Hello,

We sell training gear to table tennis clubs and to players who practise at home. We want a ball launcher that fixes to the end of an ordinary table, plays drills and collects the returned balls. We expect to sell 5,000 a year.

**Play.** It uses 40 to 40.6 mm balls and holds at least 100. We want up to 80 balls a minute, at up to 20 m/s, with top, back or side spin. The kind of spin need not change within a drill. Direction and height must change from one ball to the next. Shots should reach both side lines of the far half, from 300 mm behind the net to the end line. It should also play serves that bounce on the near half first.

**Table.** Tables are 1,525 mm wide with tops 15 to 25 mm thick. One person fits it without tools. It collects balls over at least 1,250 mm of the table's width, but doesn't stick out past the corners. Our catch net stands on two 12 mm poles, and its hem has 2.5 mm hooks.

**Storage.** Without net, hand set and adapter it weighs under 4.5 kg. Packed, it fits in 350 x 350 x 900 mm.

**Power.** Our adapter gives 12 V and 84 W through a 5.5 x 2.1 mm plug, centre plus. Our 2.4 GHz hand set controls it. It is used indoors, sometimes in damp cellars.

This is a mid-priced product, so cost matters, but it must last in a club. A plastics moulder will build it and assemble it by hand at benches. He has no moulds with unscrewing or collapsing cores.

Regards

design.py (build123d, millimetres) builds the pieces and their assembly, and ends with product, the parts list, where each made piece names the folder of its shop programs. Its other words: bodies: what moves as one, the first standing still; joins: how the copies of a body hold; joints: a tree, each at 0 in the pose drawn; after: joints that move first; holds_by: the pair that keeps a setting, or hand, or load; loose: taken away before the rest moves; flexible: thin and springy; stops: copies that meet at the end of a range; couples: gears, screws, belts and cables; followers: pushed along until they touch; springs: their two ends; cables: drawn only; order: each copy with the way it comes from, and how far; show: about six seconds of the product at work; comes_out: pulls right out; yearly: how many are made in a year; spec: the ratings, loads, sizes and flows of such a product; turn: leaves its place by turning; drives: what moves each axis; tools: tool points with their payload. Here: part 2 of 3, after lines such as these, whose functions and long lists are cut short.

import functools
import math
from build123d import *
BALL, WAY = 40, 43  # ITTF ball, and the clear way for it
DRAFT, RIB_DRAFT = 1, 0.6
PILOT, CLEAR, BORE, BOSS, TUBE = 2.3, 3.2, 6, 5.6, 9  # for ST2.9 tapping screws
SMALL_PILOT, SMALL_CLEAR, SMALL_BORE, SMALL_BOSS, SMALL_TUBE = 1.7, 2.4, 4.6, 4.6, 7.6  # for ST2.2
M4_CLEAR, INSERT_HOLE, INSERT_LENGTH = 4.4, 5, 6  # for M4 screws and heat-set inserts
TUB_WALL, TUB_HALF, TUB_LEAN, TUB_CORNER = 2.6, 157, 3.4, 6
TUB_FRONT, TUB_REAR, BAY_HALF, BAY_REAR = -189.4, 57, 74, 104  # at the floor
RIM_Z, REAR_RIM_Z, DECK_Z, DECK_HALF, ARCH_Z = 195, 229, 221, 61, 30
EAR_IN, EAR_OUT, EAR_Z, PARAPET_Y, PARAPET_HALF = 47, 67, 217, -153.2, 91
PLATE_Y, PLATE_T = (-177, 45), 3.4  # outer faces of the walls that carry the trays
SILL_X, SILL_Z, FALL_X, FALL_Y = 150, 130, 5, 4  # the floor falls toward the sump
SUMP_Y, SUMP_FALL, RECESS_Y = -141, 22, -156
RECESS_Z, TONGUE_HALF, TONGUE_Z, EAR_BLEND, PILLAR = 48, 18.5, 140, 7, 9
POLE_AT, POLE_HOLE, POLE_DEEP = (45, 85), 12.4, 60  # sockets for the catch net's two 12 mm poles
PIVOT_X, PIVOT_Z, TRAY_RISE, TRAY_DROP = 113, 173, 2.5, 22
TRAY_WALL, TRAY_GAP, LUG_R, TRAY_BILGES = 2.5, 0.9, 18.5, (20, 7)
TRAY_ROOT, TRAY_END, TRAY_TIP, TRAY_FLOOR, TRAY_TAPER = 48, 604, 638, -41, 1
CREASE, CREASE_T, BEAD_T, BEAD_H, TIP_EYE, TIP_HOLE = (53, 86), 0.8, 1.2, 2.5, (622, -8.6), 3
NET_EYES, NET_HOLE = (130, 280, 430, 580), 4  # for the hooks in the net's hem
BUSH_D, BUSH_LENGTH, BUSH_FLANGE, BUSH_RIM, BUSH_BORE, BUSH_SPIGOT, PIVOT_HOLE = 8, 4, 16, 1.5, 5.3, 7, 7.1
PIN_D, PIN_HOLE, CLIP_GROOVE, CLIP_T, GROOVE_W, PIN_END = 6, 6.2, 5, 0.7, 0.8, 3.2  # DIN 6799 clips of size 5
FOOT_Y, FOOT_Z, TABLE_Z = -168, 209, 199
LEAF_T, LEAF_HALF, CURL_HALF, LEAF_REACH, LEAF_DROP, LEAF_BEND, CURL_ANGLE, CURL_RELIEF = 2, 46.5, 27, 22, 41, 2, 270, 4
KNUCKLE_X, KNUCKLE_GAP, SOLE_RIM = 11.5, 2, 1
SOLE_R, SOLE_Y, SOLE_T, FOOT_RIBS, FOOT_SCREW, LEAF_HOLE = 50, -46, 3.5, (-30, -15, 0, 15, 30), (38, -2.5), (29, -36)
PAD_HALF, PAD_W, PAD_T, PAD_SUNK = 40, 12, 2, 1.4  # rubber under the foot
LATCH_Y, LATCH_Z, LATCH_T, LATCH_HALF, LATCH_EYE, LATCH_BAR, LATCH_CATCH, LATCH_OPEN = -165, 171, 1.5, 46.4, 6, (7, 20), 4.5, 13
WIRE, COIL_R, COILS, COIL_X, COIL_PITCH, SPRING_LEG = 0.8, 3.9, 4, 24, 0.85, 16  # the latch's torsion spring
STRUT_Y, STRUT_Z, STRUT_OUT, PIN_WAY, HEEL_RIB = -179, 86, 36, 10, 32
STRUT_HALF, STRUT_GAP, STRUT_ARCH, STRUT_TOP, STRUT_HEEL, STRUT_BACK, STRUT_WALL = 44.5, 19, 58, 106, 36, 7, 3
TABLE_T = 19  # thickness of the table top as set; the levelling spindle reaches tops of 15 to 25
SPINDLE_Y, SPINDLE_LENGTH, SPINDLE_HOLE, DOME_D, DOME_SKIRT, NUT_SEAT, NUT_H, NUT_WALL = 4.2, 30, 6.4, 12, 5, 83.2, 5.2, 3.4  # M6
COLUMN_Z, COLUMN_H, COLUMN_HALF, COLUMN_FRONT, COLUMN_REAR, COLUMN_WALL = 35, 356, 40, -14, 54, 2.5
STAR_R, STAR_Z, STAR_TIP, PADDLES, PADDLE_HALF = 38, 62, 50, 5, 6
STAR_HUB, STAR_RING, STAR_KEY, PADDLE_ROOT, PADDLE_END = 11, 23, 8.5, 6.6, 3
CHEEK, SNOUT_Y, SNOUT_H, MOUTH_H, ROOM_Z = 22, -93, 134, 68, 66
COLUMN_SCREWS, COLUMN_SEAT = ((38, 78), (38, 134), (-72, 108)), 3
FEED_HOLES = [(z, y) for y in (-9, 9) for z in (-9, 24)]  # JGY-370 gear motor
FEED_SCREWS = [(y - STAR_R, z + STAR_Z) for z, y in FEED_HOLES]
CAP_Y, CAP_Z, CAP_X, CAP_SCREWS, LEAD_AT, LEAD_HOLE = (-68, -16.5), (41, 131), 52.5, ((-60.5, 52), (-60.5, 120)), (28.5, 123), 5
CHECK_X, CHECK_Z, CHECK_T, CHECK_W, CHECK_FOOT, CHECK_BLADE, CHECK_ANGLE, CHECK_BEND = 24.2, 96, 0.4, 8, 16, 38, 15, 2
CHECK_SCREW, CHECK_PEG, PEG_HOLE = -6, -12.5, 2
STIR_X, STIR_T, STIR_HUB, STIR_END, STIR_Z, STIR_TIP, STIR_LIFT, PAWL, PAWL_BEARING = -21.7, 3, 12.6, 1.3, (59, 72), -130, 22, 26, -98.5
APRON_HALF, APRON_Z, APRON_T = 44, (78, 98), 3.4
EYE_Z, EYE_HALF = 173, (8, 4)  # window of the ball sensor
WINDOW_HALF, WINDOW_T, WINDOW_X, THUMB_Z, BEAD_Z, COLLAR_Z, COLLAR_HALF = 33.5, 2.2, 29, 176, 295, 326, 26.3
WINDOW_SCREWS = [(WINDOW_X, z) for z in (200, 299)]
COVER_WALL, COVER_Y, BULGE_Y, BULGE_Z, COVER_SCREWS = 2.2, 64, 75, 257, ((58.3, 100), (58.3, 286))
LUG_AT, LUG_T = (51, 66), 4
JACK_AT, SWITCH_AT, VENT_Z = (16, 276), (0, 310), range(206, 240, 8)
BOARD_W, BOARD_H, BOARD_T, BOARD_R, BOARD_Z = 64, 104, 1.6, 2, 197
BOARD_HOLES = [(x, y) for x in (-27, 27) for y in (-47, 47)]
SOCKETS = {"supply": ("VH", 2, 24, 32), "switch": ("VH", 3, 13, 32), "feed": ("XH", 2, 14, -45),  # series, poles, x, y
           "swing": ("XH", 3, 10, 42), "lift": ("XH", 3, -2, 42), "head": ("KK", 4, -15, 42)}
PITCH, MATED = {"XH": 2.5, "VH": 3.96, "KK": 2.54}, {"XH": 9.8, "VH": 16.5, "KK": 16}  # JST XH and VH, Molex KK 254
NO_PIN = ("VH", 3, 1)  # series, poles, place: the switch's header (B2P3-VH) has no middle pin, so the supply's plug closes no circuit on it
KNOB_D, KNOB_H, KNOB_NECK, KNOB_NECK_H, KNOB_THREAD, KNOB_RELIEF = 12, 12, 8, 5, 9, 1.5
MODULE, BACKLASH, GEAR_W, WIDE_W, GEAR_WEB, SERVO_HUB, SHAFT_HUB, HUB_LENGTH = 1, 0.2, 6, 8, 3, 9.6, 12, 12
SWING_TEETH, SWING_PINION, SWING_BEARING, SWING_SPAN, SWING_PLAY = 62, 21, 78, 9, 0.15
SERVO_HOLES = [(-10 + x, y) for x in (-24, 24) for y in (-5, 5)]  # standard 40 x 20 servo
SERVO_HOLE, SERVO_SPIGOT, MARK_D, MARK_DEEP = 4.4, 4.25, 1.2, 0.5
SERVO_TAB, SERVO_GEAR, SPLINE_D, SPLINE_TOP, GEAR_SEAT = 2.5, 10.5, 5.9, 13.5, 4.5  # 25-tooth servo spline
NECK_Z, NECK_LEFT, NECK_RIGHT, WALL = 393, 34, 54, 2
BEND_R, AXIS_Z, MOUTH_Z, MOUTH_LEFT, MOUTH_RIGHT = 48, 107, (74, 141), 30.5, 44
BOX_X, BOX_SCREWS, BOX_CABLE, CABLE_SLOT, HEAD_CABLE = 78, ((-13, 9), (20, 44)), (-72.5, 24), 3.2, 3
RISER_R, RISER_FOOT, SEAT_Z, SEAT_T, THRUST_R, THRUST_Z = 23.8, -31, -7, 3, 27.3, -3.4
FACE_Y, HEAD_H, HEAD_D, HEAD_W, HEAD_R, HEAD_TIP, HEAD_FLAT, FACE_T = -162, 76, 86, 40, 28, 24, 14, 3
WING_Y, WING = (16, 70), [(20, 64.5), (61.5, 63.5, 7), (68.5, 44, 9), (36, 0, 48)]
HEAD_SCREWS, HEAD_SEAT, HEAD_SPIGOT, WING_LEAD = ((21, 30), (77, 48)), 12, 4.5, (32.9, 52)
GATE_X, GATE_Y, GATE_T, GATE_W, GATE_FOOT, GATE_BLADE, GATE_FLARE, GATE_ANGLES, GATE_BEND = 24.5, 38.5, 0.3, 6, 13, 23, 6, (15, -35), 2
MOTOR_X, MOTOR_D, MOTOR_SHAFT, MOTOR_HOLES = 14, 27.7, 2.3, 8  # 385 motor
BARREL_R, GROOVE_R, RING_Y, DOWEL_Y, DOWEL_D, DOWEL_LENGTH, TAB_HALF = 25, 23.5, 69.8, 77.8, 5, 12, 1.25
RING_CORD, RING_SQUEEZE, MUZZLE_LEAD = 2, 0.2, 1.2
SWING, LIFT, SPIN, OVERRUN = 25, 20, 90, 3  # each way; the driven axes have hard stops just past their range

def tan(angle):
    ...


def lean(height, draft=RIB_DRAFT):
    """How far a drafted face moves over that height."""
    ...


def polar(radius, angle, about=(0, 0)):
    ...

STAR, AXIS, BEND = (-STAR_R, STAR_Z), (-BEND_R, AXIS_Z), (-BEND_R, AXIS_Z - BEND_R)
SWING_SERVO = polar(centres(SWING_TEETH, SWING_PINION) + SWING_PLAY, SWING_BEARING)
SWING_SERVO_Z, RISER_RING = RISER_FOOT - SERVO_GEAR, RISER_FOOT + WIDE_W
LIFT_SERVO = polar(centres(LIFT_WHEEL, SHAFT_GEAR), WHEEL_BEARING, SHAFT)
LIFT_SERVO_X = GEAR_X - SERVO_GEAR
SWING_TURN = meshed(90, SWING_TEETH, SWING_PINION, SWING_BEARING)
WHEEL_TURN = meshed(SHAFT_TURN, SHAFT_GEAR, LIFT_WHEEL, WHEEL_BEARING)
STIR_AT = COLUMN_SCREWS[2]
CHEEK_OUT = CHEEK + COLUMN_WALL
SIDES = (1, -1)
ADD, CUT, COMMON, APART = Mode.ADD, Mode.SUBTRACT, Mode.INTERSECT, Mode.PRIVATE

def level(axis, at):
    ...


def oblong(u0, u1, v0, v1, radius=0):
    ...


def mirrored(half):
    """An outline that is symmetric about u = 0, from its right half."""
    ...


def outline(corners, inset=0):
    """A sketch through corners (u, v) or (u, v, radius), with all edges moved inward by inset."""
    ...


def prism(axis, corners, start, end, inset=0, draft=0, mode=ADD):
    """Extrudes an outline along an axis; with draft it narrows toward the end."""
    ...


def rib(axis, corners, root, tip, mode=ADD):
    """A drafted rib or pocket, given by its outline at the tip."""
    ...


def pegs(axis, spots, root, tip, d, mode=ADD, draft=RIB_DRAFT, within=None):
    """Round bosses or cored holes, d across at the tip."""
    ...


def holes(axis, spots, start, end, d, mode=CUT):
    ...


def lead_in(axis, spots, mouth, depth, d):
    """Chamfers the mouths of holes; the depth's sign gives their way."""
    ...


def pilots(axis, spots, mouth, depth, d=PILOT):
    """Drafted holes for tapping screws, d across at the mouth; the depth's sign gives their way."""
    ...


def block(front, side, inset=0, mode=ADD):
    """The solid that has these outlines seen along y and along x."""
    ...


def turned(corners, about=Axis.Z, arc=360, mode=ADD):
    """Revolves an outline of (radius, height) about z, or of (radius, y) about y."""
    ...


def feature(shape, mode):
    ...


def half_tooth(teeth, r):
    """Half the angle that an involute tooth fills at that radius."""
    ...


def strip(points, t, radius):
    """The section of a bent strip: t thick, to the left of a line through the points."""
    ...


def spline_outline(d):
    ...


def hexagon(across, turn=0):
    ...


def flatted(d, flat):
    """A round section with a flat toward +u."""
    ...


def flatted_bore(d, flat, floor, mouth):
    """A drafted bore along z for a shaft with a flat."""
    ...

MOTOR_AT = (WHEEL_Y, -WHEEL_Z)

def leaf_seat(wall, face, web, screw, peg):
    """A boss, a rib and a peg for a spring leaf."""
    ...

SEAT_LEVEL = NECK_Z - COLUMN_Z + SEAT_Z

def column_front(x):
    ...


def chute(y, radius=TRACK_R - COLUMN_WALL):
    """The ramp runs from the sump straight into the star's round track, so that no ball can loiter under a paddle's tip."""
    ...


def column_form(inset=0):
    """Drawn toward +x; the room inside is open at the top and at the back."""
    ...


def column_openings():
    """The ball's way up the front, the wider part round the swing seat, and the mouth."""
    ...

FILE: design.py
def column_shell():
    """What the two halves of the column share, drawn toward +x."""
    wall, skin, inner = COLUMN_HALF - 1, column_form(1), COLUMN_HALF - COLUMN_WALL
    add(column_form())
    add(column_form(COLUMN_WALL), mode=CUT)
    rib("x", oblong(WAY / 2, WAY / 2 + 1.8, ROOM_Z + 1, COLLAR_Z - 1), wall, 0)  # back of the ball's way
    rib("x", oblong(WAY / 2 - 1, WAY / 2 + 3, EYE_Z - EYE_HALF[1], EYE_Z + EYE_HALF[1]), 0, EYE_HALF[0], CUT)  # the board's ball sensor looks through here
    rib("x", oblong(-WAY / 2 - 2, -WAY / 2 + 1, STAR_Z + 20, SNOUT_H - 1), CHEEK + 1, PADDLE_HALF + 1)  # strips the balls off the star
    rib("x", oblong(-0.9, 0.9, CHECK_Z + 42, COLLAR_Z - 1), wall, CHEEK - 0.3)  # side rails
    feature(rib("x", [(0.9, CHECK_Z - 20), (-0.9, CHECK_Z - 20), (-0.9, STAR_Z - 9), (-12.5, STAR_Z - 28), (-12.5, STAR_Z - 31.5), (0.9, STAR_Z - 9.5)], wall,
                CHEEK - 0.3, APART) & skin, ADD)
    leaf_seat(wall, CHECK_X, oblong(-1.2, 1.2, CHECK_Z - CHECK_FOOT + 1, CHECK_Z + CHECK_SCREW), (0, CHECK_Z + CHECK_SCREW), (0, CHECK_Z + CHECK_PEG))
    for z, half, deep in [(THUMB_Z, 5.2, -6)] + [(z, 2.3, -5) for _, z in WINDOW_SCREWS]:
        feature(rib("x", oblong(COLUMN_FRONT + 1.6, deep, z - half, z + half), wall, WINDOW_X - min(half, 4), APART) & skin, ADD)
    rib("x", oblong(NUT_Y, NUT_Y + 3.3, THUMB_Z - 3.52, THUMB_Z + 3.52), WINDOW_X - 5, WINDOW_X + 4.1, CUT)  # slot for an M4 nut
    rib("x", oblong(NUT_Y + 1.5, -4, THUMB_Z - 2.2, THUMB_Z + 2.2), WINDOW_X - 5, inner - 1.5, CUT)
    for opening in column_openings():
        add(opening, mode=CUT)
    end = 90 - SWING_SPAN * 360 / SWING_TEETH - half_tooth(SWING_TEETH, MODULE * (SWING_TEETH / 2 - 1.25)) - SWING - OVERRUN
    z = NECK_Z - COLUMN_Z + RISER_FOOT + WIDE_W / 2
    feature(rib("x", oblong(COLUMN_FRONT + 1.6, (COLLAR_HALF + 0.2) * tan(end), z - 1.5, z + 1.5), wall, COLLAR_HALF + 0.2, APART) & skin, ADD)  # stop of the swing
    for low, high in ((SEAT_LEVEL - 2, SEAT_LEVEL), (SEAT_LEVEL + SEAT_T + 0.1, COLUMN_H - 0.4)):
        prism("x", oblong(-4, COLUMN_REAR - 0.5, low, high), inner, inner - 3)  # groove for the swing seat
    prism("x", oblong(COLUMN_REAR - 3.4, COLUMN_REAR - 0.5, SEAT_LEVEL, SEAT_LEVEL + SEAT_T + 0.1), inner, inner - 3)
    for y, z in COVER_SCREWS:
        prism("x", [(y - 9, z - 2.8), (y + 2.8, z - 2.8, 2.7), (y + 2.8, z + 2.8, 2.7), (y - 9, z + 2.8)], COVER_X, COVER_X - 8, 0, RIB_DRAFT)
    holes("x", COVER_SCREWS, COVER_X, COVER_X - 8, PILOT)
    for hole in column_front_holes():
        add(hole, mode=CUT)


COVER_X, NUT_Y = COLUMN_HALF - COVER_WALL - 0.1, COLUMN_FRONT + COLUMN_WALL + 0.5


def column_front_holes():
    face = column_front(WINDOW_X)
    return holes("y", [(WINDOW_X, THUMB_Z)], face - 2, NUT_Y + 2, M4_CLEAR, APART) + holes("y", WINDOW_SCREWS, face - 2, face + 6, SMALL_PILOT, APART)


def stirrer_head():
    """The top of the stirrer's window: its arm meets it when lifted all the way."""
    (y, z), face = STIR_AT, SNOUT_Y + lean(CHEEK)
    return z - (z - STIR_Z[1]) / math.cos(math.radians(STIR_LIFT)) + (y - face) * tan(STIR_LIFT)


def stirrer_opening():
    return rib("x", oblong(SNOUT_Y - 3, SNOUT_Y + 6, MOUTH_H - 2, stirrer_head()), 0, CHEEK, APART)


def make_column_left():
    with BuildPart() as half:
        column_shell()
        add(stirrer_opening(), mode=CUT)
        pegs("x", COLUMN_SCREWS, COLUMN_HALF, -1.5, TUBE, within=column_form(1) + prism("x", oblong(-90, 50, 0, 200), 0, -2, mode=APART))
        pegs("x", COLUMN_SCREWS, COLUMN_HALF, COLUMN_SEAT, BORE, CUT)
        holes("x", COLUMN_SCREWS, 0, COLUMN_SEAT, CLEAR)
        holes("x", COLUMN_SCREWS, -2, 0, BOSS + 0.25)
        lead_in("x", COLUMN_SCREWS, -1.5, 0.4, BOSS + 0.25)
        pegs("x", [STAR], CHEEK + 1, 18, 13)  # bearing of the star wheel
        pegs("x", [STAR], 17, CHEEK_OUT, 8.25, CUT)
        lead_in("x", [STAR], 18, 0.6, 8.25)
        mirror(about=Plane.YZ, mode=Mode.REPLACE)
    return half.part


def make_column_right():
    with BuildPart() as half:
        column_shell()
        pegs("x", COLUMN_SCREWS, COLUMN_HALF, 0, BOSS, within=column_form(1))
        y, z = STIR_AT
        rib("x", oblong(y - STIR_HUB / 2, y + STIR_HUB / 2, z - 0.7, z + 0.7), CHEEK + 1, STIR_END + 0.4)  # shoulder for the stirrer
        rib("x", oblong(SNOUT_Y + 0.3, SNOUT_Y + COLUMN_WALL - 0.3, MOUTH_H + 0.3, stirrer_head() - 0.2), 1, STIR_X + STIR_T + 0.5)  # shuts its window against fingers
        pilots("x", COLUMN_SCREWS, 0, 19)
        holes("x", [STAR], CHEEK - 1, CHEEK_OUT, 7)
        holes("x", FEED_SCREWS + list(CAP_SCREWS), CHEEK - 1, CHEEK_OUT, CLEAR)
        holes("y", [LEAD_AT], COLUMN_FRONT - 1, WAY / 2 + 4, LEAD_HOLE)  # for the feed motor's lead
    return half.part


def star_core(play=0):
    """The hub's shank with its keys, one under each paddle."""
    with BuildPart() as core:
        pegs("z", [(0, 0)], -PADDLE_HALF, CHEEK - 0.4, STAR_HUB + 2 * play)
        for k in range(PADDLES):
            add(Rot(Z=k * 360 / PADDLES) * rib("z", oblong(4, STAR_KEY, -1.1, 1.1, 0.5), -PADDLE_HALF, PADDLE_HALF, APART))
    return core.part


def make_star_hub():
    with BuildPart() as hub:
        add(star_core())
        holes("z", [(0, 0)], -PADDLE_HALF, -PADDLE_HALF - 2.5, STAR_RING, ADD)
        pegs("z", [(0, 0)], -PADDLE_HALF, -17.7, STAR_HUB)
        pegs("z", [(0, 0)], -17.7, -CHEEK_OUT + 0.5, 8)
        pegs("z", [(0, 0)], -CHEEK_OUT, 2.5, 4.2, CUT)
        flatted_bore(6, 2.5, 5.5, CHEEK)  # 6 mm D-shaft
    return hub.part


def make_star_wheel():
    """Soft paddles, 95 Shore A: a tip gives 2 mm for each newton, so one that lands on a ball bends back and lets it roll free."""
    root, end = PADDLE_ROOT / 2, PADDLE_END / 2
    with BuildPart() as star:
        pegs("z", [(0, 0)], -PADDLE_HALF, PADDLE_HALF, STAR_RING)
        for k in range(PADDLES):
            paddle = [(STAR_HUB / 2, -root), (STAR_TIP, -end, end - 0.1), (STAR_TIP, end, end - 0.1), (STAR_HUB / 2, root)]
            add(Rot(Z=k * 360 / PADDLES) * prism("z", paddle, -PADDLE_HALF, PADDLE_HALF, 0, RIB_DRAFT, APART))
        add(star_core(-0.04), mode=CUT)
    return star.part


def stirrer_bore():
    return pegs("x", [STIR_AT], STIR_X, STIR_END, TUBE + 0.3, APART)[0]


def make_stirrer():
    """Each paddle lifts it by the pawl and lets it fall back on the snout: its apron and its arm break the arches that balls form on both sides of the sump."""
    (y, z), (low, top), back = STIR_AT, STIR_Z, SNOUT_Y + lean(-STIR_X) - 0.03
    pawl = lambda reach, side: polar(side * 1.1, PAWL_BEARING + 90, polar(reach, PAWL_BEARING, STIR_AT))
    with BuildPart() as stirrer:
        prism("x", [(y - 6, z), (y - 6, top, 1), (back - 1, top), (back - 1, APRON_Z[1] - 2), (back - APRON_T, APRON_Z[1] - 2), (back - 14, top, 6), (STIR_TIP, top, 3),
                    (STIR_TIP, top - 7, 3), (SNOUT_Y - 3, low), (y + 4, low, 8), (y + 4, z)], STIR_X, STIR_X + STIR_T)
        for end, foot in ((APRON_HALF, APRON_Z[0]), (-APRON_HALF, APRON_Z[0]), (CHEEK, MOUTH_H)):
            prism("x", oblong(back - APRON_T, back, foot, APRON_Z[1]), STIR_X, end, 0, RIB_DRAFT)
        pegs("x", [STIR_AT], STIR_X, STIR_END, STIR_HUB)
        rib("x", [pawl(0, 1), pawl(0, -1), (*pawl(PAWL + 1, -1), 1), (*pawl(PAWL + 1, 1), 1)], STIR_X + 1, STIR_END)
        add(stirrer_bore(), mode=CUT)
    return stirrer.part


@functools.cache
def cap_form(inset=0):
    with BuildPart() as form:
        prism("x", oblong(*CAP_Y, *CAP_Z, 6), CHEEK_OUT, CAP_X - inset, inset, DRAFT)
        fillet(form.faces().sort_by(Axis.X)[-1].edges(), 3 - inset)
    return form.part


def cap_notch():
    x, z = LEAD_AT
    return prism("y", [(CHEEK_OUT, z - 2.7), (x + 2.5, z - 2.5, 2.4), (x + 2.5, z + 2.5, 2.4), (CHEEK_OUT, z + 2.7)], CAP_Y[1] - 3.5, CAP_Y[1] + 1, mode=APART)


def make_feed_cap():
    with BuildPart() as cap:
        add(cap_form())
        add(cap_form(WALL), mode=CUT)
        pegs("x", CAP_SCREWS, CAP_X - 1, CHEEK_OUT, BOSS)
        pilots("x", CAP_SCREWS, CHEEK_OUT, 19)
        add(cap_notch(), mode=CUT)
    return cap.part


def make_check_leaf():
    """Stands free in the balls' way: each ball bends it 6 mm aside, and it springs back under the stack."""
    tip = polar(CHECK_BLADE, CHECK_ANGLE)
    with BuildPart() as leaf:
        prism("y", [(-CHECK_FOOT, 0), (0, 0, CHECK_BEND + CHECK_T), tip, polar(CHECK_T, CHECK_ANGLE + 90, tip),
                    (-CHECK_T * tan(CHECK_ANGLE / 2), CHECK_T, CHECK_BEND), (-CHECK_FOOT, CHECK_T)], -CHECK_W / 2, CHECK_W / 2)
        holes("z", [(CHECK_SCREW, 0)], 0, 1, SMALL_CLEAR)
        holes("z", [(CHECK_PEG, 0)], 0, 1, PEG_HOLE)
    return leaf.part


@functools.cache
def window_ridge(inset=0):
    """The ridge of the clear cover over the ball's way, and its collar round the swing seat."""
    nose, root = -WAY / 2 - WINDOW_T, COLUMN_FRONT + 4
    with BuildPart() as ridge:
        prism("z", mirrored([(12, nose, 5), (30.5, root), (30.5, root + 10)]), 100, 400, inset)
        collar = prism("z", mirrored([(14, -COLLAR_HALF - WINDOW_T, 5), (33.5, root), (33.5, root + 10)]), 100, 400, inset, mode=APART)
        add(collar & prism("x", [(-40, COLLAR_Z - 1.6), (10, COLLAR_Z - 2.6), (10, 410), (-40, 410)], -50, 50, inset, mode=APART))
    return ridge.part


def window_back(offset=0):
    """All that lies behind the column's front."""
    return prism("z", mirrored([(0, COLUMN_FRONT - offset), (60, column_front(60) - offset), (60, 30)]), 90, 420, mode=APART)


def make_clear_cover():
    low, top = SNOUT_H + 0.2, SEAT_LEVEL - 0.2
    with BuildPart() as cover:
        prism("y", oblong(-WINDOW_HALF, WINDOW_HALF, 100, 400), column_front(WINDOW_X) - WINDOW_T, COLUMN_FRONT + 2)
        add(window_ridge())
        feature(window_ridge(-0.7) & prism("x", [(-40, BEAD_Z - 0.4), (-16, BEAD_Z - 1), (-16, BEAD_Z + 1), (-40, BEAD_Z + 0.4)], -40, 40, mode=APART), ADD)  # bead
        add(window_ridge(WINDOW_T), mode=CUT)
        add(window_back(), mode=CUT)
        prism("y", oblong(-40, 40, low, top), COLUMN_FRONT + 1, -40, 0, DRAFT, COMMON)
        holes("y", [(x, THUMB_Z) for x in (-WINDOW_X, WINDOW_X)], -18, 0, M4_CLEAR)
        holes("y", [(side * x, z) for x, z in WINDOW_SCREWS for side in SIDES], -18, 0, SMALL_CLEAR)
    return cover.part


@functools.cache
def cover_form(inset=0):
    with BuildPart() as form:
        prism("y", oblong(-COLUMN_HALF, COLUMN_HALF, ROOM_Z, COLUMN_H, 3.5), COLUMN_REAR, BULGE_Y - inset, inset, DRAFT)
        fillet(form.faces().sort_by(Axis.Y)[-1].edges(), 3.2 - inset)
        prism("x", [(COVER_Y, 0), (90, 0), (90, BULGE_Z + 3), (COVER_Y, BULGE_Z, 1)], -50, 50, -inset, mode=CUT)
    return form.part


def cover_lug(side):
    x, y = LUG_AT
    low, mid = DECK_Z - COLUMN_Z, y - COLUMN_REAR
    plan = [(COLUMN_HALF - 1, COLUMN_REAR), (x + 8, COLUMN_REAR), (x + 7.6, y + 8, 4), (x + 2.4, y + 8), (x + 2.2, y - 2.2, 2.1), (x - 2.2, y - 2.2, 2.1),
            (x - 2.4, y + 8), (x - 8, y + 8, 3), (x - 8.2, COVER_Y - 0.5), (COLUMN_HALF - 1, COVER_Y - 0.5)]
    tab = prism("z", [(side * c[0], *c[1:]) for c in plan], low - 1, low + 6, mode=APART)
    return tab & prism("x", [(COLUMN_REAR, low), (y + 9, low + lean(mid + 9)), (y + 9, low + LUG_T - lean(9)), (COLUMN_REAR, low + LUG_T + lean(mid))], -70, 70,
                       mode=APART)

def cover_side_holes(side):
    face = COLUMN_HALF - lean(COVER_SCREWS[0][0] - COLUMN_REAR, DRAFT)
    return [pegs("x", [spot], side * (face + 0.5), side * (face - 1.2), CLEAR, APART, 45)[0] + holes("x", [spot], side * face, side * (face - COVER_WALL - 0.1),
        CLEAR, APART)[0] for spot in COVER_SCREWS]


def make_rear_cover():
    posts = [(x, BOARD_Z + z) for x, z in BOARD_HOLES]
    with BuildPart() as cover:
        add(cover_form())
        add(cover_form(COVER_WALL), mode=CUT)
        for side in (-1, 1):
            add(cover_lug(side))
            for hole in cover_side_holes(side):
                add(hole, mode=CUT)
        pegs("y", posts, COVER_Y - 1, COLUMN_REAR, BOSS + 0.4)
        holes("y", posts, COLUMN_REAR, COVER_Y - 1.2, PILOT)
        holes("y", [JACK_AT], BULGE_Y - 4, BULGE_Y, 8.1)  # 5.5 x 2.1 socket
        x, z = SWITCH_AT
        prism("y", oblong(x - 9.6, x + 9.6, z - 6.45, z + 6.45), BULGE_Y - 4, BULGE_Y, mode=CUT)  # 19 x 13 rocker switch
        for z in VENT_Z:
            prism("y", oblong(-18, 18, z - 1.2, z + 1.2, 1.1), COVER_Y - 4, COVER_Y, mode=CUT)  # vents
    return cover.part


def make_thumb_screw():
    top = KNOB_NECK_H + KNOB_H
    with BuildPart() as screw:
        turned([(0, -KNOB_THREAD), (1.5, -KNOB_THREAD), (2, 0.5 - KNOB_THREAD), (2, -KNOB_RELIEF), (1.5, -KNOB_RELIEF), (1.5, 0), (KNOB_NECK / 2, 0),
                (KNOB_NECK / 2, KNOB_NECK_H), (KNOB_D / 2 - 0.5, KNOB_NECK_H),
                (KNOB_D / 2, KNOB_NECK_H + 0.5), (KNOB_D / 2, top - 0.8), (KNOB_D / 2 - 0.8, top), (0, top)])  # M4, knurled head
    return screw.part


def make_board():
    with BuildPart() as board:
        prism("z", oblong(-BOARD_W / 2, BOARD_W / 2, -BOARD_H / 2, BOARD_H / 2, BOARD_R), 0, BOARD_T)
        holes("z", BOARD_HOLES, 0, BOARD_T, CLEAR)
        for series, poles, x, y in (SOCKETS["supply"], SOCKETS["switch"]):
            holes("z", [(x + u, y) for u, _ in contacts(series, poles)], 0, BOARD_T, 1.7)  # for the power sockets' pins
    return board.part


# Tub, trays and table mount
SKY = 250


def tub_side(z):
    return TUB_HALF - z * tan(TUB_LEAN)


def tub_floor(x, y):
    return SILL_Z - (SILL_X - abs(x)) * tan(FALL_X) - (PLATE_Y[1] - y) * tan(FALL_Y)


def sump_floor(y):
    return COLUMN_Z + chute(y) + 0.4


def recess_back(z):
    return RECESS_Y - lean(PIVOT_Z - z)


def tongue_side(z):
    return TONGUE_HALF - lean(z - RECESS_Z)


def ledge(x):
    return PIVOT_Z - LUG_R / math.cos(math.radians(TRAY_RISE)) + (x - PIVOT_X) * tan(TRAY_RISE)


def hollow(corners, at, floor, inset):
    """A drafted pocket from above, given by its plan at the height at."""
    return prism("z", corners, SKY, floor, -inset - lean(SKY - at), RIB_DRAFT, APART)


@functools.cache
def tub_form(inset=0):
    """The outside; with an inset, the room under it."""
    low, cut, split_y = -10, -inset, -100
    with BuildPart() as form:
        prism("y", mirrored([(tub_side(low), low), (tub_side(RIM_Z), RIM_Z, 22), (EAR_OUT + 0.3, RIM_Z, EAR_BLEND), (EAR_OUT - 0.2, EAR_Z, 4)]), -200, split_y, inset)
        prism("y", mirrored([(tub_side(low), low), (tub_side(REAR_RIM_Z), REAR_RIM_Z, 32), (DECK_HALF + 16, REAR_RIM_Z, 8), (DECK_HALF + 5, DECK_Z)]), split_y,
              BAY_REAR + 10, inset)
        prism("z", mirrored([(170, TUB_FRONT), (170, TUB_REAR), (BAY_HALF + 4, TUB_REAR, 4), (BAY_HALF, BAY_REAR, 10)]), 0, SKY, inset, DRAFT, COMMON)
        prism("x", [(-200, EAR_Z - 22), (TUB_FRONT + 2, EAR_Z - 7), (TUB_FRONT + 11, EAR_Z + 1), (-200, EAR_Z + 1)], -100, 100, cut, mode=CUT)
        # basin
        front, rear = PLATE_Y[0] + PLATE_T, PLATE_Y[1] - PLATE_T
        pillar = [(DECK_HALF - 1, rear), (DECK_HALF - 1, rear - PILLAR, PILLAR - 1)]  # on each side of the column
        basin = hollow(mirrored([(PARAPET_HALF, PARAPET_Y, 4), (PARAPET_HALF, front, 1), (200, front), (200, rear), *pillar]), PIVOT_Z, 90, inset)
        vee = mirrored([(0, tub_floor(0, -200)), (220, tub_floor(220, -200)), (220, 300)])
        add(basin & extrude(level("y", -200) * outline(vee, cut), 320, (0, 1, tan(FALL_Y)), mode=APART), mode=CUT)
        # pockets for the trays' lugs
        bottom = PIVOT_Z - TRAY_DROP - LUG_R - 0.3
        for side in (-1, 1):
            for y, out in zip(PLATE_Y, (-1, 1)):
                inner = lambda z: PIVOT_X - LUG_R - lean(z - bottom - 5)
                shape = [(inner(bottom), bottom, 18), (2 * PIVOT_X - inner(bottom), bottom, 18),
                         (2 * PIVOT_X - inner(ledge(132)), ledge(2 * PIVOT_X - inner(ledge(132)))), (180, ledge(180)), (180, SKY)]
                shape += [(inner(SKY), SKY)] if out < 0 else [(DECK_HALF - lean(SKY - DECK_Z), SKY), (DECK_HALF + 0.4, 186), (inner(186), 186)]
                face = lambda z: y + out * lean(PIVOT_Z - z)
                block([(side * c[0], *c[1:]) for c in shape], [(face(100), 100), (y + out * 60, 100), (y + out * 60, SKY + 9), (face(SKY + 9), SKY + 9)], cut, CUT)
        corners = [e for e in form.edges() if abs(e.center().X) > 140 and e.bounding_box().min.Z < 5 and e.bounding_box().size.Z > 100]
        fillet(corners, TUB_CORNER - inset)
        # recess for the strut: a groove for each leg, whose four side walls carry the pin and stiffen the walls behind the heels
        half, round_end = lambda z: EAR_IN - lean(RIM_Z - z), (STRUT_HALF - STRUT_GAP) / 2 + 0.2
        block(mirrored([(tongue_side(TONGUE_Z), TONGUE_Z, 5), (TONGUE_HALF, RECESS_Z, round_end), (half(RECESS_Z), RECESS_Z, round_end), (half(SKY), SKY)]),
              [(-210, 0), (recess_back(0), 0), (recess_back(RIM_Z), RIM_Z), (-140, RIM_Z), (-140, SKY + 9), (-210, SKY + 9)], cut, CUT)
        # well for the column, and the sump before its mouth
        wide, narrow, face, floor = COLUMN_HALF + 0.4, CHEEK_OUT + 0.4, COLUMN_FRONT - 0.5, COLUMN_Z - 0.4
        plan = [(-wide, COVER_Y + 0.5), (-wide, face), (-narrow, face), (-narrow, SUMP_Y), (narrow, SUMP_Y), (narrow, CAP_Y[0] - 1), (CAP_X + 1, CAP_Y[0] - 1),
                (CAP_X + 1, face), (wide, face), (wide, COVER_Y + 0.5)]
        ramp = [(SUMP_Y - 20, sump_floor(SUMP_Y - 20)), (SNOUT_Y - 0.7, sump_floor(SNOUT_Y - 0.7)), (SNOUT_Y - 0.3, floor), (-12, floor), (27, 66),
                (28, COLUMN_Z + ROOM_Z - 1), (80, COLUMN_Z + ROOM_Z - 1), (80, 300), (SUMP_Y - 20, 300)]
        add(hollow(plan, COLUMN_Z, 20, inset) & prism("x", ramp, -80, 80, cut, mode=APART), mode=CUT)
    return form.part


def tub_arches():
    return [prism("y", mirrored([(TUB_HALF - 8 + 5, -10), (TUB_HALF - 23, ARCH_Z, 8)]), -220, 140, mode=APART),
            prism("x", [(TUB_FRONT + 15, -10), (TUB_FRONT + 35, ARCH_Z + 0.5, 8), (TUB_REAR - 35, ARCH_Z + 0.5, 8), (TUB_REAR - 15, -10)], -180, 180, mode=APART)]


POLES = [(side * POLE_AT[0], POLE_AT[1]) for side in SIDES]


def make_tub():
    lugs = [(x, LUG_AT[1]) for x in (-LUG_AT[0], LUG_AT[0])]
    rest = FOOT_Z - PIN_HOLE / 2 - LEAF_T
    with BuildPart() as tub:
        add(tub_form())
        add(tub_form(TUB_WALL), mode=CUT)
        for arch in tub_arches():
            add(arch, mode=CUT)
        pegs("z", lugs, DECK_Z - 1, DECK_Z - 10, 9)
        holes("z", lugs, DECK_Z, DECK_Z - INSERT_LENGTH, INSERT_HOLE)
        holes("z", lugs, DECK_Z, DECK_Z - 8, 4.2)
        pegs("z", POLES, DECK_Z - 1, DECK_Z - POLE_DEEP - TUB_WALL, POLE_HOLE + 2 * WALL)
        pegs("z", POLES, DECK_Z, DECK_Z - POLE_DEEP, POLE_HOLE, CUT)
        lead_in("z", POLES, DECK_Z, -0.6, POLE_HOLE + 2 * lean(POLE_DEEP))
        for side in (-1, 1):
            x, y = side * HEEL_RIB, RECESS_Y + 10
            rib("z", oblong(x - 0.7, x + 0.7, RECESS_Y + 0.5, y), tub_floor(x, y - 5) - TUB_WALL / 2, RECESS_Z + 4)  # behind the heels
            y = STRUT_Y + STRUT_BACK + 0.1
            rib("z", oblong(side * 10, side * 12, y, y + 6), TONGUE_Z - 1, STRUT_Z + STRUT_ARCH + STRUT_WALL)  # stops of the folded strut
            rib("z", oblong(side * 36, side * 42, RECESS_Y + 0.6, PARAPET_Y - 0.6), RIM_Z - 1, rest)  # the foot rests here when it is folded back
            for y in PLATE_Y:
                holes("y", [(side * PIVOT_X, PIVOT_Z)], y - 6, y + 6, PIVOT_HOLE)
            holes("x", [(FOOT_Y, FOOT_Z)], side * 40, side * 70, PIN_HOLE)
            holes("x", [(LATCH_Y, LATCH_Z)], side * 40, side * (PARAPET_HALF + 2), PIN_HOLE)
            holes("x", [(STRUT_Y, STRUT_Z)], side * 10, side * 55, PIN_HOLE)
            holes("x", [(STRUT_Y, STRUT_Z)], side * 140, side * 160, PIN_WAY)  # way in for the strut's pin
    return tub.part


FRONT_RIM, REAR_RIM = ((TRAY_ROOT, LUG_R), (TRAY_TIP + 20, -6)), ((39, 50), (TRAY_TIP + 20, 8))  # the ends of the walls' top edges
TRAY_Y = (PLATE_Y[0] - TRAY_GAP - TRAY_WALL, PLATE_Y[1] + TRAY_GAP + TRAY_WALL)


def tray_floor(u):
    return TRAY_FLOOR + (u - TRAY_ROOT) * tan(TRAY_TAPER)


def on_rim(rim, u):
    (start, high), (end, low) = rim
    return high + (u - start) * (low - high) / (end - start)


@functools.cache
def tray_form(inset=0):
    """The trough, running on past its root; the origin lies on the pivot."""
    (front, rear), start, end = TRAY_Y, -40, TRAY_TIP + 20
    with BuildPart() as form:
        prism("x", [(front + lean(60), -60), (rear - lean(60), -60), (rear + lean(90), 90), (front - lean(90), 90)], start, end, inset)
        prism("y", [(start - 9, tray_floor(start - 9)), (end + 9, tray_floor(end + 9)), (end + 9, 100), (start - 9, 100)], -250, 100, inset, mode=COMMON)
        for k, radius in zip((0, -1), TRAY_BILGES):
            fillet(form.edges().filter_by(lambda e: e.length > TRAY_END and e.center().Z < 0).sort_by(Axis.Y)[k], radius - inset)
        prism("y", [(-60, -60), (TRAY_END - 45, -60), (TRAY_END - 3, -22, 30), (TRAY_END, 100), (-60, 100)], -250, 100, inset, mode=COMMON)
    return form.part


def tray_skyline():
    """All that lies under the tray's rim: low at the table, high at the back."""
    lug = [(-LUG_R, LUG_R, LUG_R - 0.1), (-LUG_R, -LUG_R, LUG_R - 0.1), (TRAY_ROOT - 4, -LUG_R), (TRAY_ROOT + 12, -60), (TRAY_TIP + 20, -60)]
    front = prism("y", lug + list(FRONT_RIM[::-1]), -250, TRAY_Y[1] - 4, mode=APART)
    return front + prism("y", lug + [REAR_RIM[1], (*REAR_RIM[0], 6), (36, LUG_R)], TRAY_Y[1] - 4, 100, mode=APART)


def tray_slots():
    with BuildPart() as slots:
        for y in TRAY_Y:
            with BuildSketch(level("y", y)):
                with Locations((TRAY_DROP / 2, 0)):
                    SlotCenterToCenter(TRAY_DROP, BUSH_D + 0.4)
            extrude(amount=4, both=True)
    return slots.part


def tray():
    (front, rear), (step, crease) = TRAY_Y, CREASE
    proud = lambda t: [(front - t + lean(30), -30), (front + 1 + lean(30), -30), (front + 1 - lean(30), 30), (front - t - lean(30), 30)]
    add(tray_form())
    add(tray_form(TRAY_WALL), mode=CUT)
    block([(TRAY_END - 30, -1), (TRAY_END - 30, -17), (TRAY_END - 2, -17), (TRAY_TIP - 0.1, -9, 2), (TRAY_TIP, -1)],
          [(front + lean(30) + 0.2, -30), (front + lean(30) + TRAY_WALL - 0.2, -30), (front + TRAY_WALL - 0.2, 0), (front + 0.2, 0)])  # tab for the side net
    block([(step, -LUG_R), (crease, on_rim(FRONT_RIM, crease) - BEAD_H), (crease, 25), (step - 0.5, 25)], proud(CREASE_T))  # gusset at the lug's root
    block([(u, on_rim(FRONT_RIM, u) + z) for u, z in ((crease - 1, -BEAD_H), (TRAY_TIP - 1, -BEAD_H), (TRAY_TIP - 1, 1), (crease - 1, 1))], proud(BEAD_T))  # bead
    for u in NET_EYES:
        z = on_rim(REAR_RIM, u)
        prism("z", oblong(u - 5, u + 5, rear - 1, rear + 9, 1), z + 1, z - TRAY_WALL)
        holes("z", [(u, rear + 4.5)], z + 1, z - TRAY_WALL, NET_HOLE)
    add(tray_skyline(), mode=COMMON)
    holes("y", [TIP_EYE], front - 2, front + 4, TIP_HOLE)
    add(tray_slots(), mode=CUT)


def make_tray_right():
    with BuildPart() as part:
        tray()
    return part.part


def make_tray_left():
    with BuildPart() as part:
        tray()
        mirror(about=Plane.YZ, mode=Mode.REPLACE)
    return part.part


def make_tray_bush():
    """Its spigot passes through the tub's wall, so that the screw clamps steel on steel."""
    bore, spigot, top = BUSH_BORE / 2, BUSH_SPIGOT / 2, BUSH_LENGTH + BUSH_RIM
    with BuildPart() as bush:
        turned([(bore, -PLATE_T), (spigot - 0.3, -PLATE_T), (spigot, 0.3 - PLATE_T), (spigot, 0), (BUSH_D / 2, 0), (BUSH_D / 2, BUSH_LENGTH),
                (BUSH_FLANGE / 2, BUSH_LENGTH), (BUSH_FLANGE / 2, top - 0.5), (BUSH_FLANGE / 2 - 0.5, top), (bore, top)])
    return bush.part


FOOT_CLIP, STRUT_CLIP, LATCH_CLIP = EAR_OUT + 0.2, EAR_IN + 1.6, PARAPET_HALF + 0.2


def hinge_pin(clip):
    """A pin with a groove for a clip at each end."""
    r, end = PIN_D / 2, clip + PIN_END
    half = [(r, clip), (CLIP_GROOVE / 2, clip), (CLIP_GROOVE / 2, clip + GROOVE_W), (r, clip + GROOVE_W), (r, end - 0.5), (r - 0.5, end), (0, end)]
    with BuildPart() as pin:
        turned([(x, -z) for x, z in half[::-1]] + half)
    return pin.part


def make_foot_pin():
    return hinge_pin(FOOT_CLIP)


def make_strut_pin():
    return hinge_pin(STRUT_CLIP)


def make_latch_pin():
    return hinge_pin(LATCH_CLIP)


LATCH_BACK = recess_back(LATCH_Z + LATCH_BAR[0]) - LATCH_Y - 0.02  # the cross bar's back: it rests on the wall of the recess


def latch_hook():
    """A hook's outline round the pivot. Its nose stays under the thickest table top, and its tail meets the wall when it is open."""
    face, edge, top = FOOT_Y - LEAF_REACH - LATCH_Y - 0.15, FOOT_Z - LEAF_DROP - LATCH_Z, LATCH_BAR[1]
    tail = (LATCH_EYE - (recess_back(LATCH_Z - 12) - LATCH_Y - 0.02) / math.cos(math.radians(LATCH_OPEN))) / tan(LATCH_OPEN)
    return [(LATCH_EYE, top), (0, top), (-13, edge - 0.4), (face, edge - 0.4), (face, edge + LATCH_CATCH), (face - 2, edge + LATCH_CATCH), (face - 9, edge - 3),
            (face - 9, edge - 7), (LATCH_EYE, tail)]


def make_foot_latch():
    """Its two hooks snap over the leg of the foot's leaf, which the table would otherwise fold up; a finger presses a nose down to let it go."""
    low, high = LATCH_BAR
    with BuildPart() as latch:
        prism("z", strip([(LATCH_HALF, LATCH_EYE), (LATCH_HALF, LATCH_BACK), (-LATCH_HALF, LATCH_BACK), (-LATCH_HALF, LATCH_EYE)], LATCH_T, LATCH_T), low, high)
        for side in SIDES:
            prism("x", latch_hook(), side * LATCH_HALF, side * (LATCH_HALF - LATCH_T))
        holes("x", [(0, 0)], -50, 50, PIN_HOLE)
    return latch.part


def spring_legs():
    """For the leg on the latch's bar and the leg on the wall: its bearing from the coil, its root and its tip."""
    legs = []
    for side, reach in ((1, LATCH_BACK - LATCH_T), (-1, recess_back(LATCH_Z - SPRING_LEG) - LATCH_Y)):
        bearing = side * math.degrees(math.acos((reach - WIRE / 2) / math.hypot(COIL_R, SPRING_LEG)) - math.atan(SPRING_LEG / COIL_R))
        root, x = polar(COIL_R, bearing), side * COILS * COIL_PITCH / 2
        legs.append((bearing, (x, *root), (x, *polar(SPRING_LEG, bearing + side * 90, root))))
    return legs


def make_latch_spring():
    half = (COILS * COIL_PITCH + WIRE) / 2
    with BuildPart() as spring:
        holes("x", [(0, 0)], -half, half, 2 * COIL_R + WIRE, ADD)
        holes("x", [(0, 0)], -half, half, 2 * COIL_R - WIRE)
        for _, root, tip in spring_legs():
            with BuildSketch(Plane(root, z_dir=Vector(tip) - Vector(root))):
                Circle(WIRE / 2 - 0.01)
            extrude(amount=SPRING_LEG)
    return spring.part


def make_foot_leaf():
    """Hinge leaf of the table foot; its leg lies against the table's edge, and the latch holds its lower end."""
    r, top = PIN_HOLE / 2, PIN_HOLE / 2 + LEAF_T
    with BuildPart() as leaf:
        prism("x", [(0, top), (-LEAF_REACH, top, LEAF_BEND + LEAF_T), (-LEAF_REACH, -LEAF_DROP), (LEAF_T - LEAF_REACH, -LEAF_DROP),
                    (LEAF_T - LEAF_REACH, r, LEAF_BEND), (0, r)], -LEAF_HALF, LEAF_HALF)
        for side in (-1, 1):
            prism("z", oblong(side * CURL_HALF, side * 50, -CURL_RELIEF, 1), 0, 10, mode=CUT)
        revolve(Plane.XZ * outline(oblong(-CURL_HALF, CURL_HALF, r, top)), -Axis.X, CURL_ANGLE)
        for x in (-KNUCKLE_X, KNUCKLE_X):
            prism("z", oblong(x - KNUCKLE_GAP / 2, x + KNUCKLE_GAP / 2, -CURL_RELIEF, top), 0, top, mode=CUT)
            prism("z", oblong(x - KNUCKLE_GAP / 2, x + KNUCKLE_GAP / 2, -top, top), -top, 0, mode=CUT)
        holes("y", [(x, FOOT_SCREW[1]) for x in (-FOOT_SCREW[0], FOOT_SCREW[0])], -LEAF_REACH, LEAF_T - LEAF_REACH, 4.5)
        holes("y", [(side * LEAF_HOLE[0], LEAF_HOLE[1]) for side in SIDES], -LEAF_REACH, LEAF_T - LEAF_REACH, 4)
    return leaf.part


PAD = oblong(-PAD_HALF, PAD_HALF, -LEAF_REACH - 1.4 - PAD_W, -LEAF_REACH - 1.4)


def make_table_foot():
    sole, back = TABLE_Z - FOOT_Z, -LEAF_REACH
    with BuildPart() as foot:
        pegs("z", [(0, SOLE_Y)], sole, sole + SOLE_T + SOLE_RIM, 2 * (SOLE_R - lean(SOLE_T + SOLE_RIM)))
        fillet(foot.faces().sort_by(Axis.Z)[-1].edges(), 1.5)
        pegs("z", [(0, SOLE_Y)], sole + SOLE_T + SOLE_RIM, sole + SOLE_T, 2 * (SOLE_R - 4), CUT, 45)
        prism("z", oblong(-60, 60, back - 1, 10), sole, 0, mode=CUT)
        prism("z", oblong(-LEAF_HALF, LEAF_HALF, back - 3.6, back), sole, 8, 0, RIB_DRAFT)
        for x in FOOT_RIBS:
            nose = SOLE_Y - math.sqrt((SOLE_R - 5) ** 2 - x * x)
            block(mirrored_at(x, [(1.2, sole + 1), (0.9, 8)]), [(back - 2, sole + 1), (back - 2, 6.5), (nose + 8, 5, 19), (nose, sole + 1)])
        heel = TUB_FRONT + lean(TABLE_Z, DRAFT) - FOOT_Y
        for side in (-1, 1):
            prism("z", [(side * 40, back - 12), (side * 50, back - 12), (side * 51, heel), (side * 47.5, heel), (side * 47, back), (side * 40, back - 0.5)],
                  sole, sole + 3)  # heels that stop it on the ears
        holes("y", [(x, FOOT_SCREW[1]) for x in (-FOOT_SCREW[0], FOOT_SCREW[0])], back - 5, back + 1, M4_CLEAR)
        prism("z", PAD, sole, sole + PAD_SUNK, -0.2, mode=CUT)
    return foot.part


def mirrored_at(u, half):
    return [(u + c[0], *c[1:]) for c in mirrored(half)]


@functools.cache
def strut_form(inset=0):
    leg = (STRUT_HALF - STRUT_GAP) / 2 - 0.2
    with BuildPart() as form:
        prism("y", mirrored([(STRUT_GAP, STRUT_ARCH, 4), (STRUT_GAP, -STRUT_HEEL, leg), (STRUT_HALF, -STRUT_HEEL, leg), (STRUT_HALF, STRUT_TOP, 7)]), STRUT_BACK,
              -5 + inset, inset, DRAFT)
        fillet(form.faces().sort_by(Axis.Y)[0].edges(), 5 - inset)
        prism("y", mirrored([(0, STRUT_ARCH + 4, 110), (STRUT_HALF - 5.5, STRUT_ARCH + 16), (STRUT_HALF - 5.5, STRUT_TOP - 5.5, 2)]), inset - 4.5, inset - 6.2, inset)  # pad
    return form.part


STRUT = Pos(0, STRUT_Y, STRUT_Z) * Rot(X=STRUT_OUT)
WASHER_X = tongue_side(STRUT_Z) + 0.1


def strut_notches():
    """The flats of the heels, the step that clears the thickest table top, and the way for the spindle's dome."""
    wall = prism("x", [(recess_back(z) - 0.02, z) for z in (RECESS_Z - 8, STRUT_Z)] + [(-120, STRUT_Z), (-120, RECESS_Z - 8)], -50, 50, mode=APART)
    return [STRUT.inverse() * wall, rib("y", oblong(-50, 50, STRUT_TOP - 4.5, STRUT_TOP + 2), STRUT_BACK, 2, APART),
            rib("y", oblong(-DOME_D / 2 - 0.3, DOME_D / 2 + 0.3, STRUT_TOP - 6, STRUT_TOP + 2), STRUT_BACK, SPINDLE_Y - DOME_D / 2 - 0.2, APART)]


def make_table_strut():
    """Folds out under the table top until the flats of its heels lie on the backs of their grooves; its spindle then sets the robot level."""
    with BuildPart() as strut:
        add(strut_form())
        for side in SIDES:
            prism("y", oblong(side * (WASHER_X + 0.6), side * (STRUT_GAP + 4), -6, 6), STRUT_BACK, -4, 0, RIB_DRAFT)  # seats of the wave washers
        add(strut_form(STRUT_WALL), mode=CUT)
        half, low, high = DOME_D / 2 + 0.6, NUT_SEAT - NUT_WALL, NUT_SEAT + NUT_H + 0.1  # the spindle's nut lies between two cross ribs
        for side in SIDES:
            rib("y", oblong(side * half, side * (half + 2), STRUT_ARCH + 1, STRUT_TOP - 2.5), -3.5, STRUT_BACK)
        rib("y", oblong(-half - 1, half + 1, low, high + NUT_WALL), -3.5, SPINDLE_Y + 5.8)
        rib("y", oblong(-5.03, 5.03, NUT_SEAT, high), SPINDLE_Y + 5.8, SPINDLE_Y - 5.9, CUT)
        holes("z", [(0, SPINDLE_Y)], low - 1, high + NUT_WALL + 1, SPINDLE_HOLE)
        for notch in strut_notches():
            add(notch, mode=CUT)
        holes("x", [(0, 0)], -60, 60, PIN_HOLE)
    return strut.part


DOME_RISE = TABLE_Z + PAD_SUNK - PAD_T - TABLE_T - DOME_D / 2 - STRUT_Z  # of the dome's centre over the strut's pin
SPINDLE_Z = DOME_RISE / math.cos(math.radians(STRUT_OUT)) - SPINDLE_Y * tan(STRUT_OUT) - DOME_SKIRT


# Bought parts
def screw(d, length, head, high, tapping=False):
    """A pan head screw with a cross recess."""
    tip = [(0.14 * d, -length), (d / 2, 0.8 * d - length)] if tapping else [(0.38 * d, -length), (d / 2, 0.12 * d - length)]
    with BuildPart() as part:
        turned([(0, -length), *tip, (d / 2, 0), (head / 2, 0), (head / 2, 0.5 * high), (0.31 * head, high), (0, high)])
        for u, v in ((0.25, 0.06), (0.06, 0.25)):
            prism("z", oblong(-u * head, u * head, -v * head, v * head), 0.5 * high, high, mode=CUT)
    return part.part


def tapping(d, length):
    return screw(d, length, *{2.2: (4.2, 1.83), 2.9: (5.5, 2.41)}[d], tapping=True)


def pan_head(d, length):
    return screw(d, length, *{2.5: (5, 2.1), 3: (5.6, 2.4), 4: (8, 3.1), 5: (9.5, 3.7)}[d])


def countersunk():
    with BuildPart() as part:
        turned([(0, -9.5), (0.4, -9.5), (1.45, -7.2), (1.45, -1.3), (2.75, 0), (0, 0)])
        for u, v in ((1.4, 0.3), (0.3, 1.4)):
            prism("z", oblong(-u, u, -v, v), -0.9, 0, mode=CUT)
    return part.part


def ring(bore, outside, start, end):
    with BuildPart() as part:
        turned(oblong(bore / 2, outside / 2, start, end))
    return part.part


def rod(d, start, end):
    with BuildPart() as part:
        holes("z", [(0, 0)], start, end, d, ADD)
    return part.part


def nut(d, across, high, collar=0):
    with BuildPart() as part:
        prism("z", hexagon(across), 0, high)
        if collar:
            pegs("z", [(0, 0)], high, high + collar, 0.8 * across, draft=20)
        holes("z", [(0, 0)], 0, high + collar, d)
    return part.part


def clip():
    with BuildPart() as part:
        turned(oblong(CLIP_GROOVE / 2, 5.5, 0, CLIP_T))
        prism("z", [(0, -2), (6, -2.2), (6, 2.2), (0, 2)], 0, CLIP_T, mode=CUT)
    return part.part


def foot_pad():
    with BuildPart() as part:
        prism("z", PAD, -PAD_T, 0)
    return part.part


def spindle():
    r = DOME_D / 2
    with BuildPart() as part:
        turned([(0, -SPINDLE_LENGTH), (2.3, -SPINDLE_LENGTH), (3, 0.7 - SPINDLE_LENGTH), (3, 0), (r, 0), (r, DOME_SKIRT + r, r - 0.1), (0, DOME_SKIRT + r)])
    return part.part


def cable_tie():
    with BuildPart() as part:
        holes("z", [(0, 0)], 0, 2.5, HEAD_CABLE + 2, ADD)
        prism("z", oblong(HEAD_CABLE / 2, HEAD_CABLE / 2 + 4, -2, 2), 0, 3.5)
        holes("z", [(0, 0)], 0, 3.5, HEAD_CABLE - 0.1)
    return part.part


def o_ring():
    with BuildPart() as part:
        Torus(GROOVE_R + RING_CORD / 2, RING_CORD / 2)
    return part.part


def table_tennis_ball():
    with BuildPart() as part:
        Sphere(BALL / 2)
    return part.part


def wheel_motor():
    with BuildPart() as motor:
        turned([(1.2, 2), (5, 2), (5, 0), (MOTOR_D / 2, 0, 1), (MOTOR_D / 2, -38, 1), (4, -38), (4, -40), (0, -40), (0, -36), (1.2, -36)])
        holes("z", [(x, 0) for x in (-MOTOR_HOLES, MOTOR_HOLES)], 0, -4, 2.5)
        for y in (-10, 10):
            prism("z", oblong(-1.4, 1.4, y - 0.25, y + 0.25), -38, -41.5)
    return motor.part


def feed_motor():
    with BuildPart() as motor:
        prism("z", oblong(-15, 31, -16, 16, 3), 0, -24.6)
        holes("x", [(0, -12.4)], 31, 62, 24.2, ADD)
        for y in (-8, 8):
            prism("x", oblong(y - 0.25, y + 0.25, -13.8, -11), 62, 65)
        holes("z", [(0, 0)], 0, -15, 6.1)
        holes("z", FEED_HOLES, 0, -5, 3)
    return motor.part


def feed_motor_shaft():
    with BuildPart() as shaft:
        holes("z", [(0, 0)], -14.9, 2.9, 6, ADD)
        extrude(Pos(Z=2.9) * flatted(6, 2.5), 15.6)
    return shaft.part


def servo():
    with BuildPart() as case:
        prism("z", oblong(-30.2, 10.2, -10, 10, 1.5), -29, 8)
        prism("z", oblong(-37.2, 17.2, -9.2, 9.2, 1.5), -SERVO_TAB, 0)
        holes("z", [(0, 0)], 8, 10, 13, ADD)
        holes("z", [(0, 0)], 2, 10, SPLINE_D + 0.1)
        holes("z", SERVO_HOLES, -SERVO_TAB, 0, SERVO_HOLE)
    return case.part


def servo_output():
    with BuildPart() as output:
        holes("z", [(0, 0)], 2.1, SERVO_GEAR, SPLINE_D, ADD)
        prism("z", spline_outline(SPLINE_D), SERVO_GEAR, SPLINE_TOP)
        holes("z", [(0, 0)], SPLINE_TOP, SPLINE_TOP - 6, 3)
    return output.part


def jack():
    with BuildPart() as part:
        turned([(0, -13), (3.25, -13), (3.25, -8), (4, -8), (4, 0), (5, 0), (5, 2), (2.85, 2), (2.85, -7), (1, -7), (1, 1), (0, 1)])
    return part.part


def switch():
    with BuildPart() as part:
        prism("z", oblong(-9.5, 9.5, -6.35, 6.35), -11, 0)
        prism("z", oblong(-10.5, 10.5, -7.5, 7.5), 0, 2)
        prism("y", [(-8.3, 2), (8.3, 2), (8.3, 5.1), (-8.3, 3.1)], -5, 5)
        for x in (-3.5, 3.5):
            prism("z", oblong(x - 0.4, x + 0.4, -2.4, 2.4), -17.1, -11)
    return part.part


def socket(poles):
    half = (poles - 1) * PITCH["XH"] / 2
    with BuildPart() as part:
        prism("z", oblong(-half - 2.45, half + 2.45, -3.4, 2.35), 0, 7)
        add(plug(poles, 0.015), mode=CUT)
    return part.part


def plug(poles, grip=0):
    half, high = (poles - 1) * PITCH["XH"] / 2, MATED["XH"]
    with BuildPart() as part:
        prism("z", oblong(-half - 1.6, half + 1.6, -2.6, 1.5), 2, high, grip)
        prism("z", oblong(-half - 2.4, half + 2.4, -2.6, 1.5), high - 0.8, high)
        for x in (-half, half):
            prism("z", oblong(x - 0.4, x + 0.4, 1.4, 2.35), 3.5, high)  # keys
    return part.part


WAFERS = {"VH": (1.14, -4.8, 2.4, 3.7), "KK": (0.64, -2.9, 1.9, 2.9)}  # pin; front, and both faces of the locking wall that keys the plug


def contacts(series, poles):
    return [((k - (poles - 1) / 2) * PITCH[series], 0) for k in range(poles) if (series, poles, k) != NO_PIN]


def wafer(series, poles):
    (pin, front, wall, back), half = WAFERS[series], poles * PITCH[series] / 2
    with BuildPart() as part:
        prism("z", oblong(-half, half, front, back), 0, 3.2)
        prism("z", oblong(1 - half, half - 1, wall, back), 3.2, 9.4)
        holes("z", contacts(series, poles), 3.2, 10.8, pin, ADD)
    return part.part


def housing(series, poles):
    (pin, front, wall, _), half = WAFERS[series], poles * PITCH[series] / 2
    with BuildPart() as part:
        prism("z", oblong(-half, half, front, wall), 3.2, MATED[series])
        holes("z", contacts(series, poles), 3.2, 11.5, pin - 0.03)
    return part.part

# Places
X, Y, Z = Vector(1, 0, 0), Vector(0, 1, 0), Vector(0, 0, 1)


def facing(point, way, across=None):
    """The place whose z points along way, and whose x along across."""
    return Plane(origin=point, x_dir=across, z_dir=way).location


def across(x, spot, turn=0):
    """A place on a shaft that runs along x."""
    return facing((x, *spot), X, Y) * Rot(Z=turn)


IN_COLUMN, IN_NECK, IN_HEAD = Pos(Z=COLUMN_Z), Pos(Z=NECK_Z), Pos(0, FACE_Y, NECK_Z + AXIS_Z)
HALVES = (IN_HEAD, IN_HEAD * Rot(Y=180))  # right half with the lower wheel, left half with the upper one
SERVOS = (IN_NECK * Pos(*SWING_SERVO, SWING_SERVO_Z), IN_NECK * facing((LIFT_SERVO_X, *LIFT_SERVO), X, Z))
OUTPUTS = (SERVOS[0] * Rot(Z=SWING_TURN), IN_NECK * across(LIFT_SERVO_X, LIFT_SERVO, WHEEL_TURN))
MOTORS = [half * facing((MOTOR_X, *MOTOR_AT), -X, Z) for half in HALVES]
WHEELS = [half * facing((0, *MOTOR_AT), X, -Y) for half in HALVES]
FEED = IN_COLUMN * facing((CHEEK_OUT, *STAR), -X, Z)
CHECKS = [IN_COLUMN * facing((side * CHECK_X, 0, CHECK_Z), -side * X, Z) for side in SIDES]
GATES = [half * facing((GATE_X, GATE_Y, 0), -X, Y) for half in HALVES]
BOARD = IN_COLUMN * facing((0, COLUMN_REAR, BOARD_Z), -Y, X)
PLUGS = {name: BOARD * Pos(x, y, BOARD_T) for name, (*_, x, y) in SOCKETS.items()}
JACK = IN_COLUMN * facing((JACK_AT[0], BULGE_Y, JACK_AT[1]), Y)
SWITCH = IN_COLUMN * facing((SWITCH_AT[0], BULGE_Y, SWITCH_AT[1]), Y, X)
PIVOTS = [facing((side * PIVOT_X, y, PIVOT_Z), out * Y) for side in SIDES for y, out in zip(PLATE_Y, (-1, 1))]
FOOT, LATCH, STRUT_PIN = Pos(0, FOOT_Y, FOOT_Z), Pos(0, LATCH_Y, LATCH_Z), Pos(0, STRUT_Y, STRUT_Z)
CLIPS = ((FOOT, FOOT_CLIP, -Z), (STRUT_PIN, STRUT_CLIP, -Y), (LATCH, LATCH_CLIP, -Z))
SPINDLE, SPRING = STRUT * Pos(0, SPINDLE_Y, SPINDLE_Z), LATCH * Pos(X=COIL_X)
FLANGE_Y = column_front(WINDOW_X) - WINDOW_T
KNOBS = [IN_COLUMN * facing((side * WINDOW_X, FLANGE_Y, THUMB_Z), -Y) for side in SIDES] + [Pos(side * LUG_AT[0], LUG_AT[1], DECK_Z + LUG_T) for side in SIDES]
COVER_FACE = COLUMN_HALF - lean(COVER_SCREWS[0][0] - COLUMN_REAR, DRAFT) - 0.05
CHECK_TIP = polar(CHECK_T, CHECK_ANGLE + 90, polar(CHECK_BLADE, CHECK_ANGLE))
STACK_Z = COLUMN_Z + CHECK_Z + CHECK_TIP[0] + math.sqrt((BALL / 2) ** 2 - (CHECK_X - CHECK_TIP[1]) ** 2)
STACK = [(0, 0, STACK_Z + k * BALL) for k in range(7)]
LEAD_OUT = (-WING_LEAD[0], WING_Y[1], -WING_LEAD[1])
TIES = (IN_HEAD * Pos(*LEAD_OUT) * facing((0, -WALL - 0.3, 0), -Y, -X), IN_NECK * Pos(*BOX_CABLE, WALL + 0.9) * Rot(Z=-90))
SHOT = (0, FACE_Y + 16, NECK_Z + AXIS_Z - 2.7)
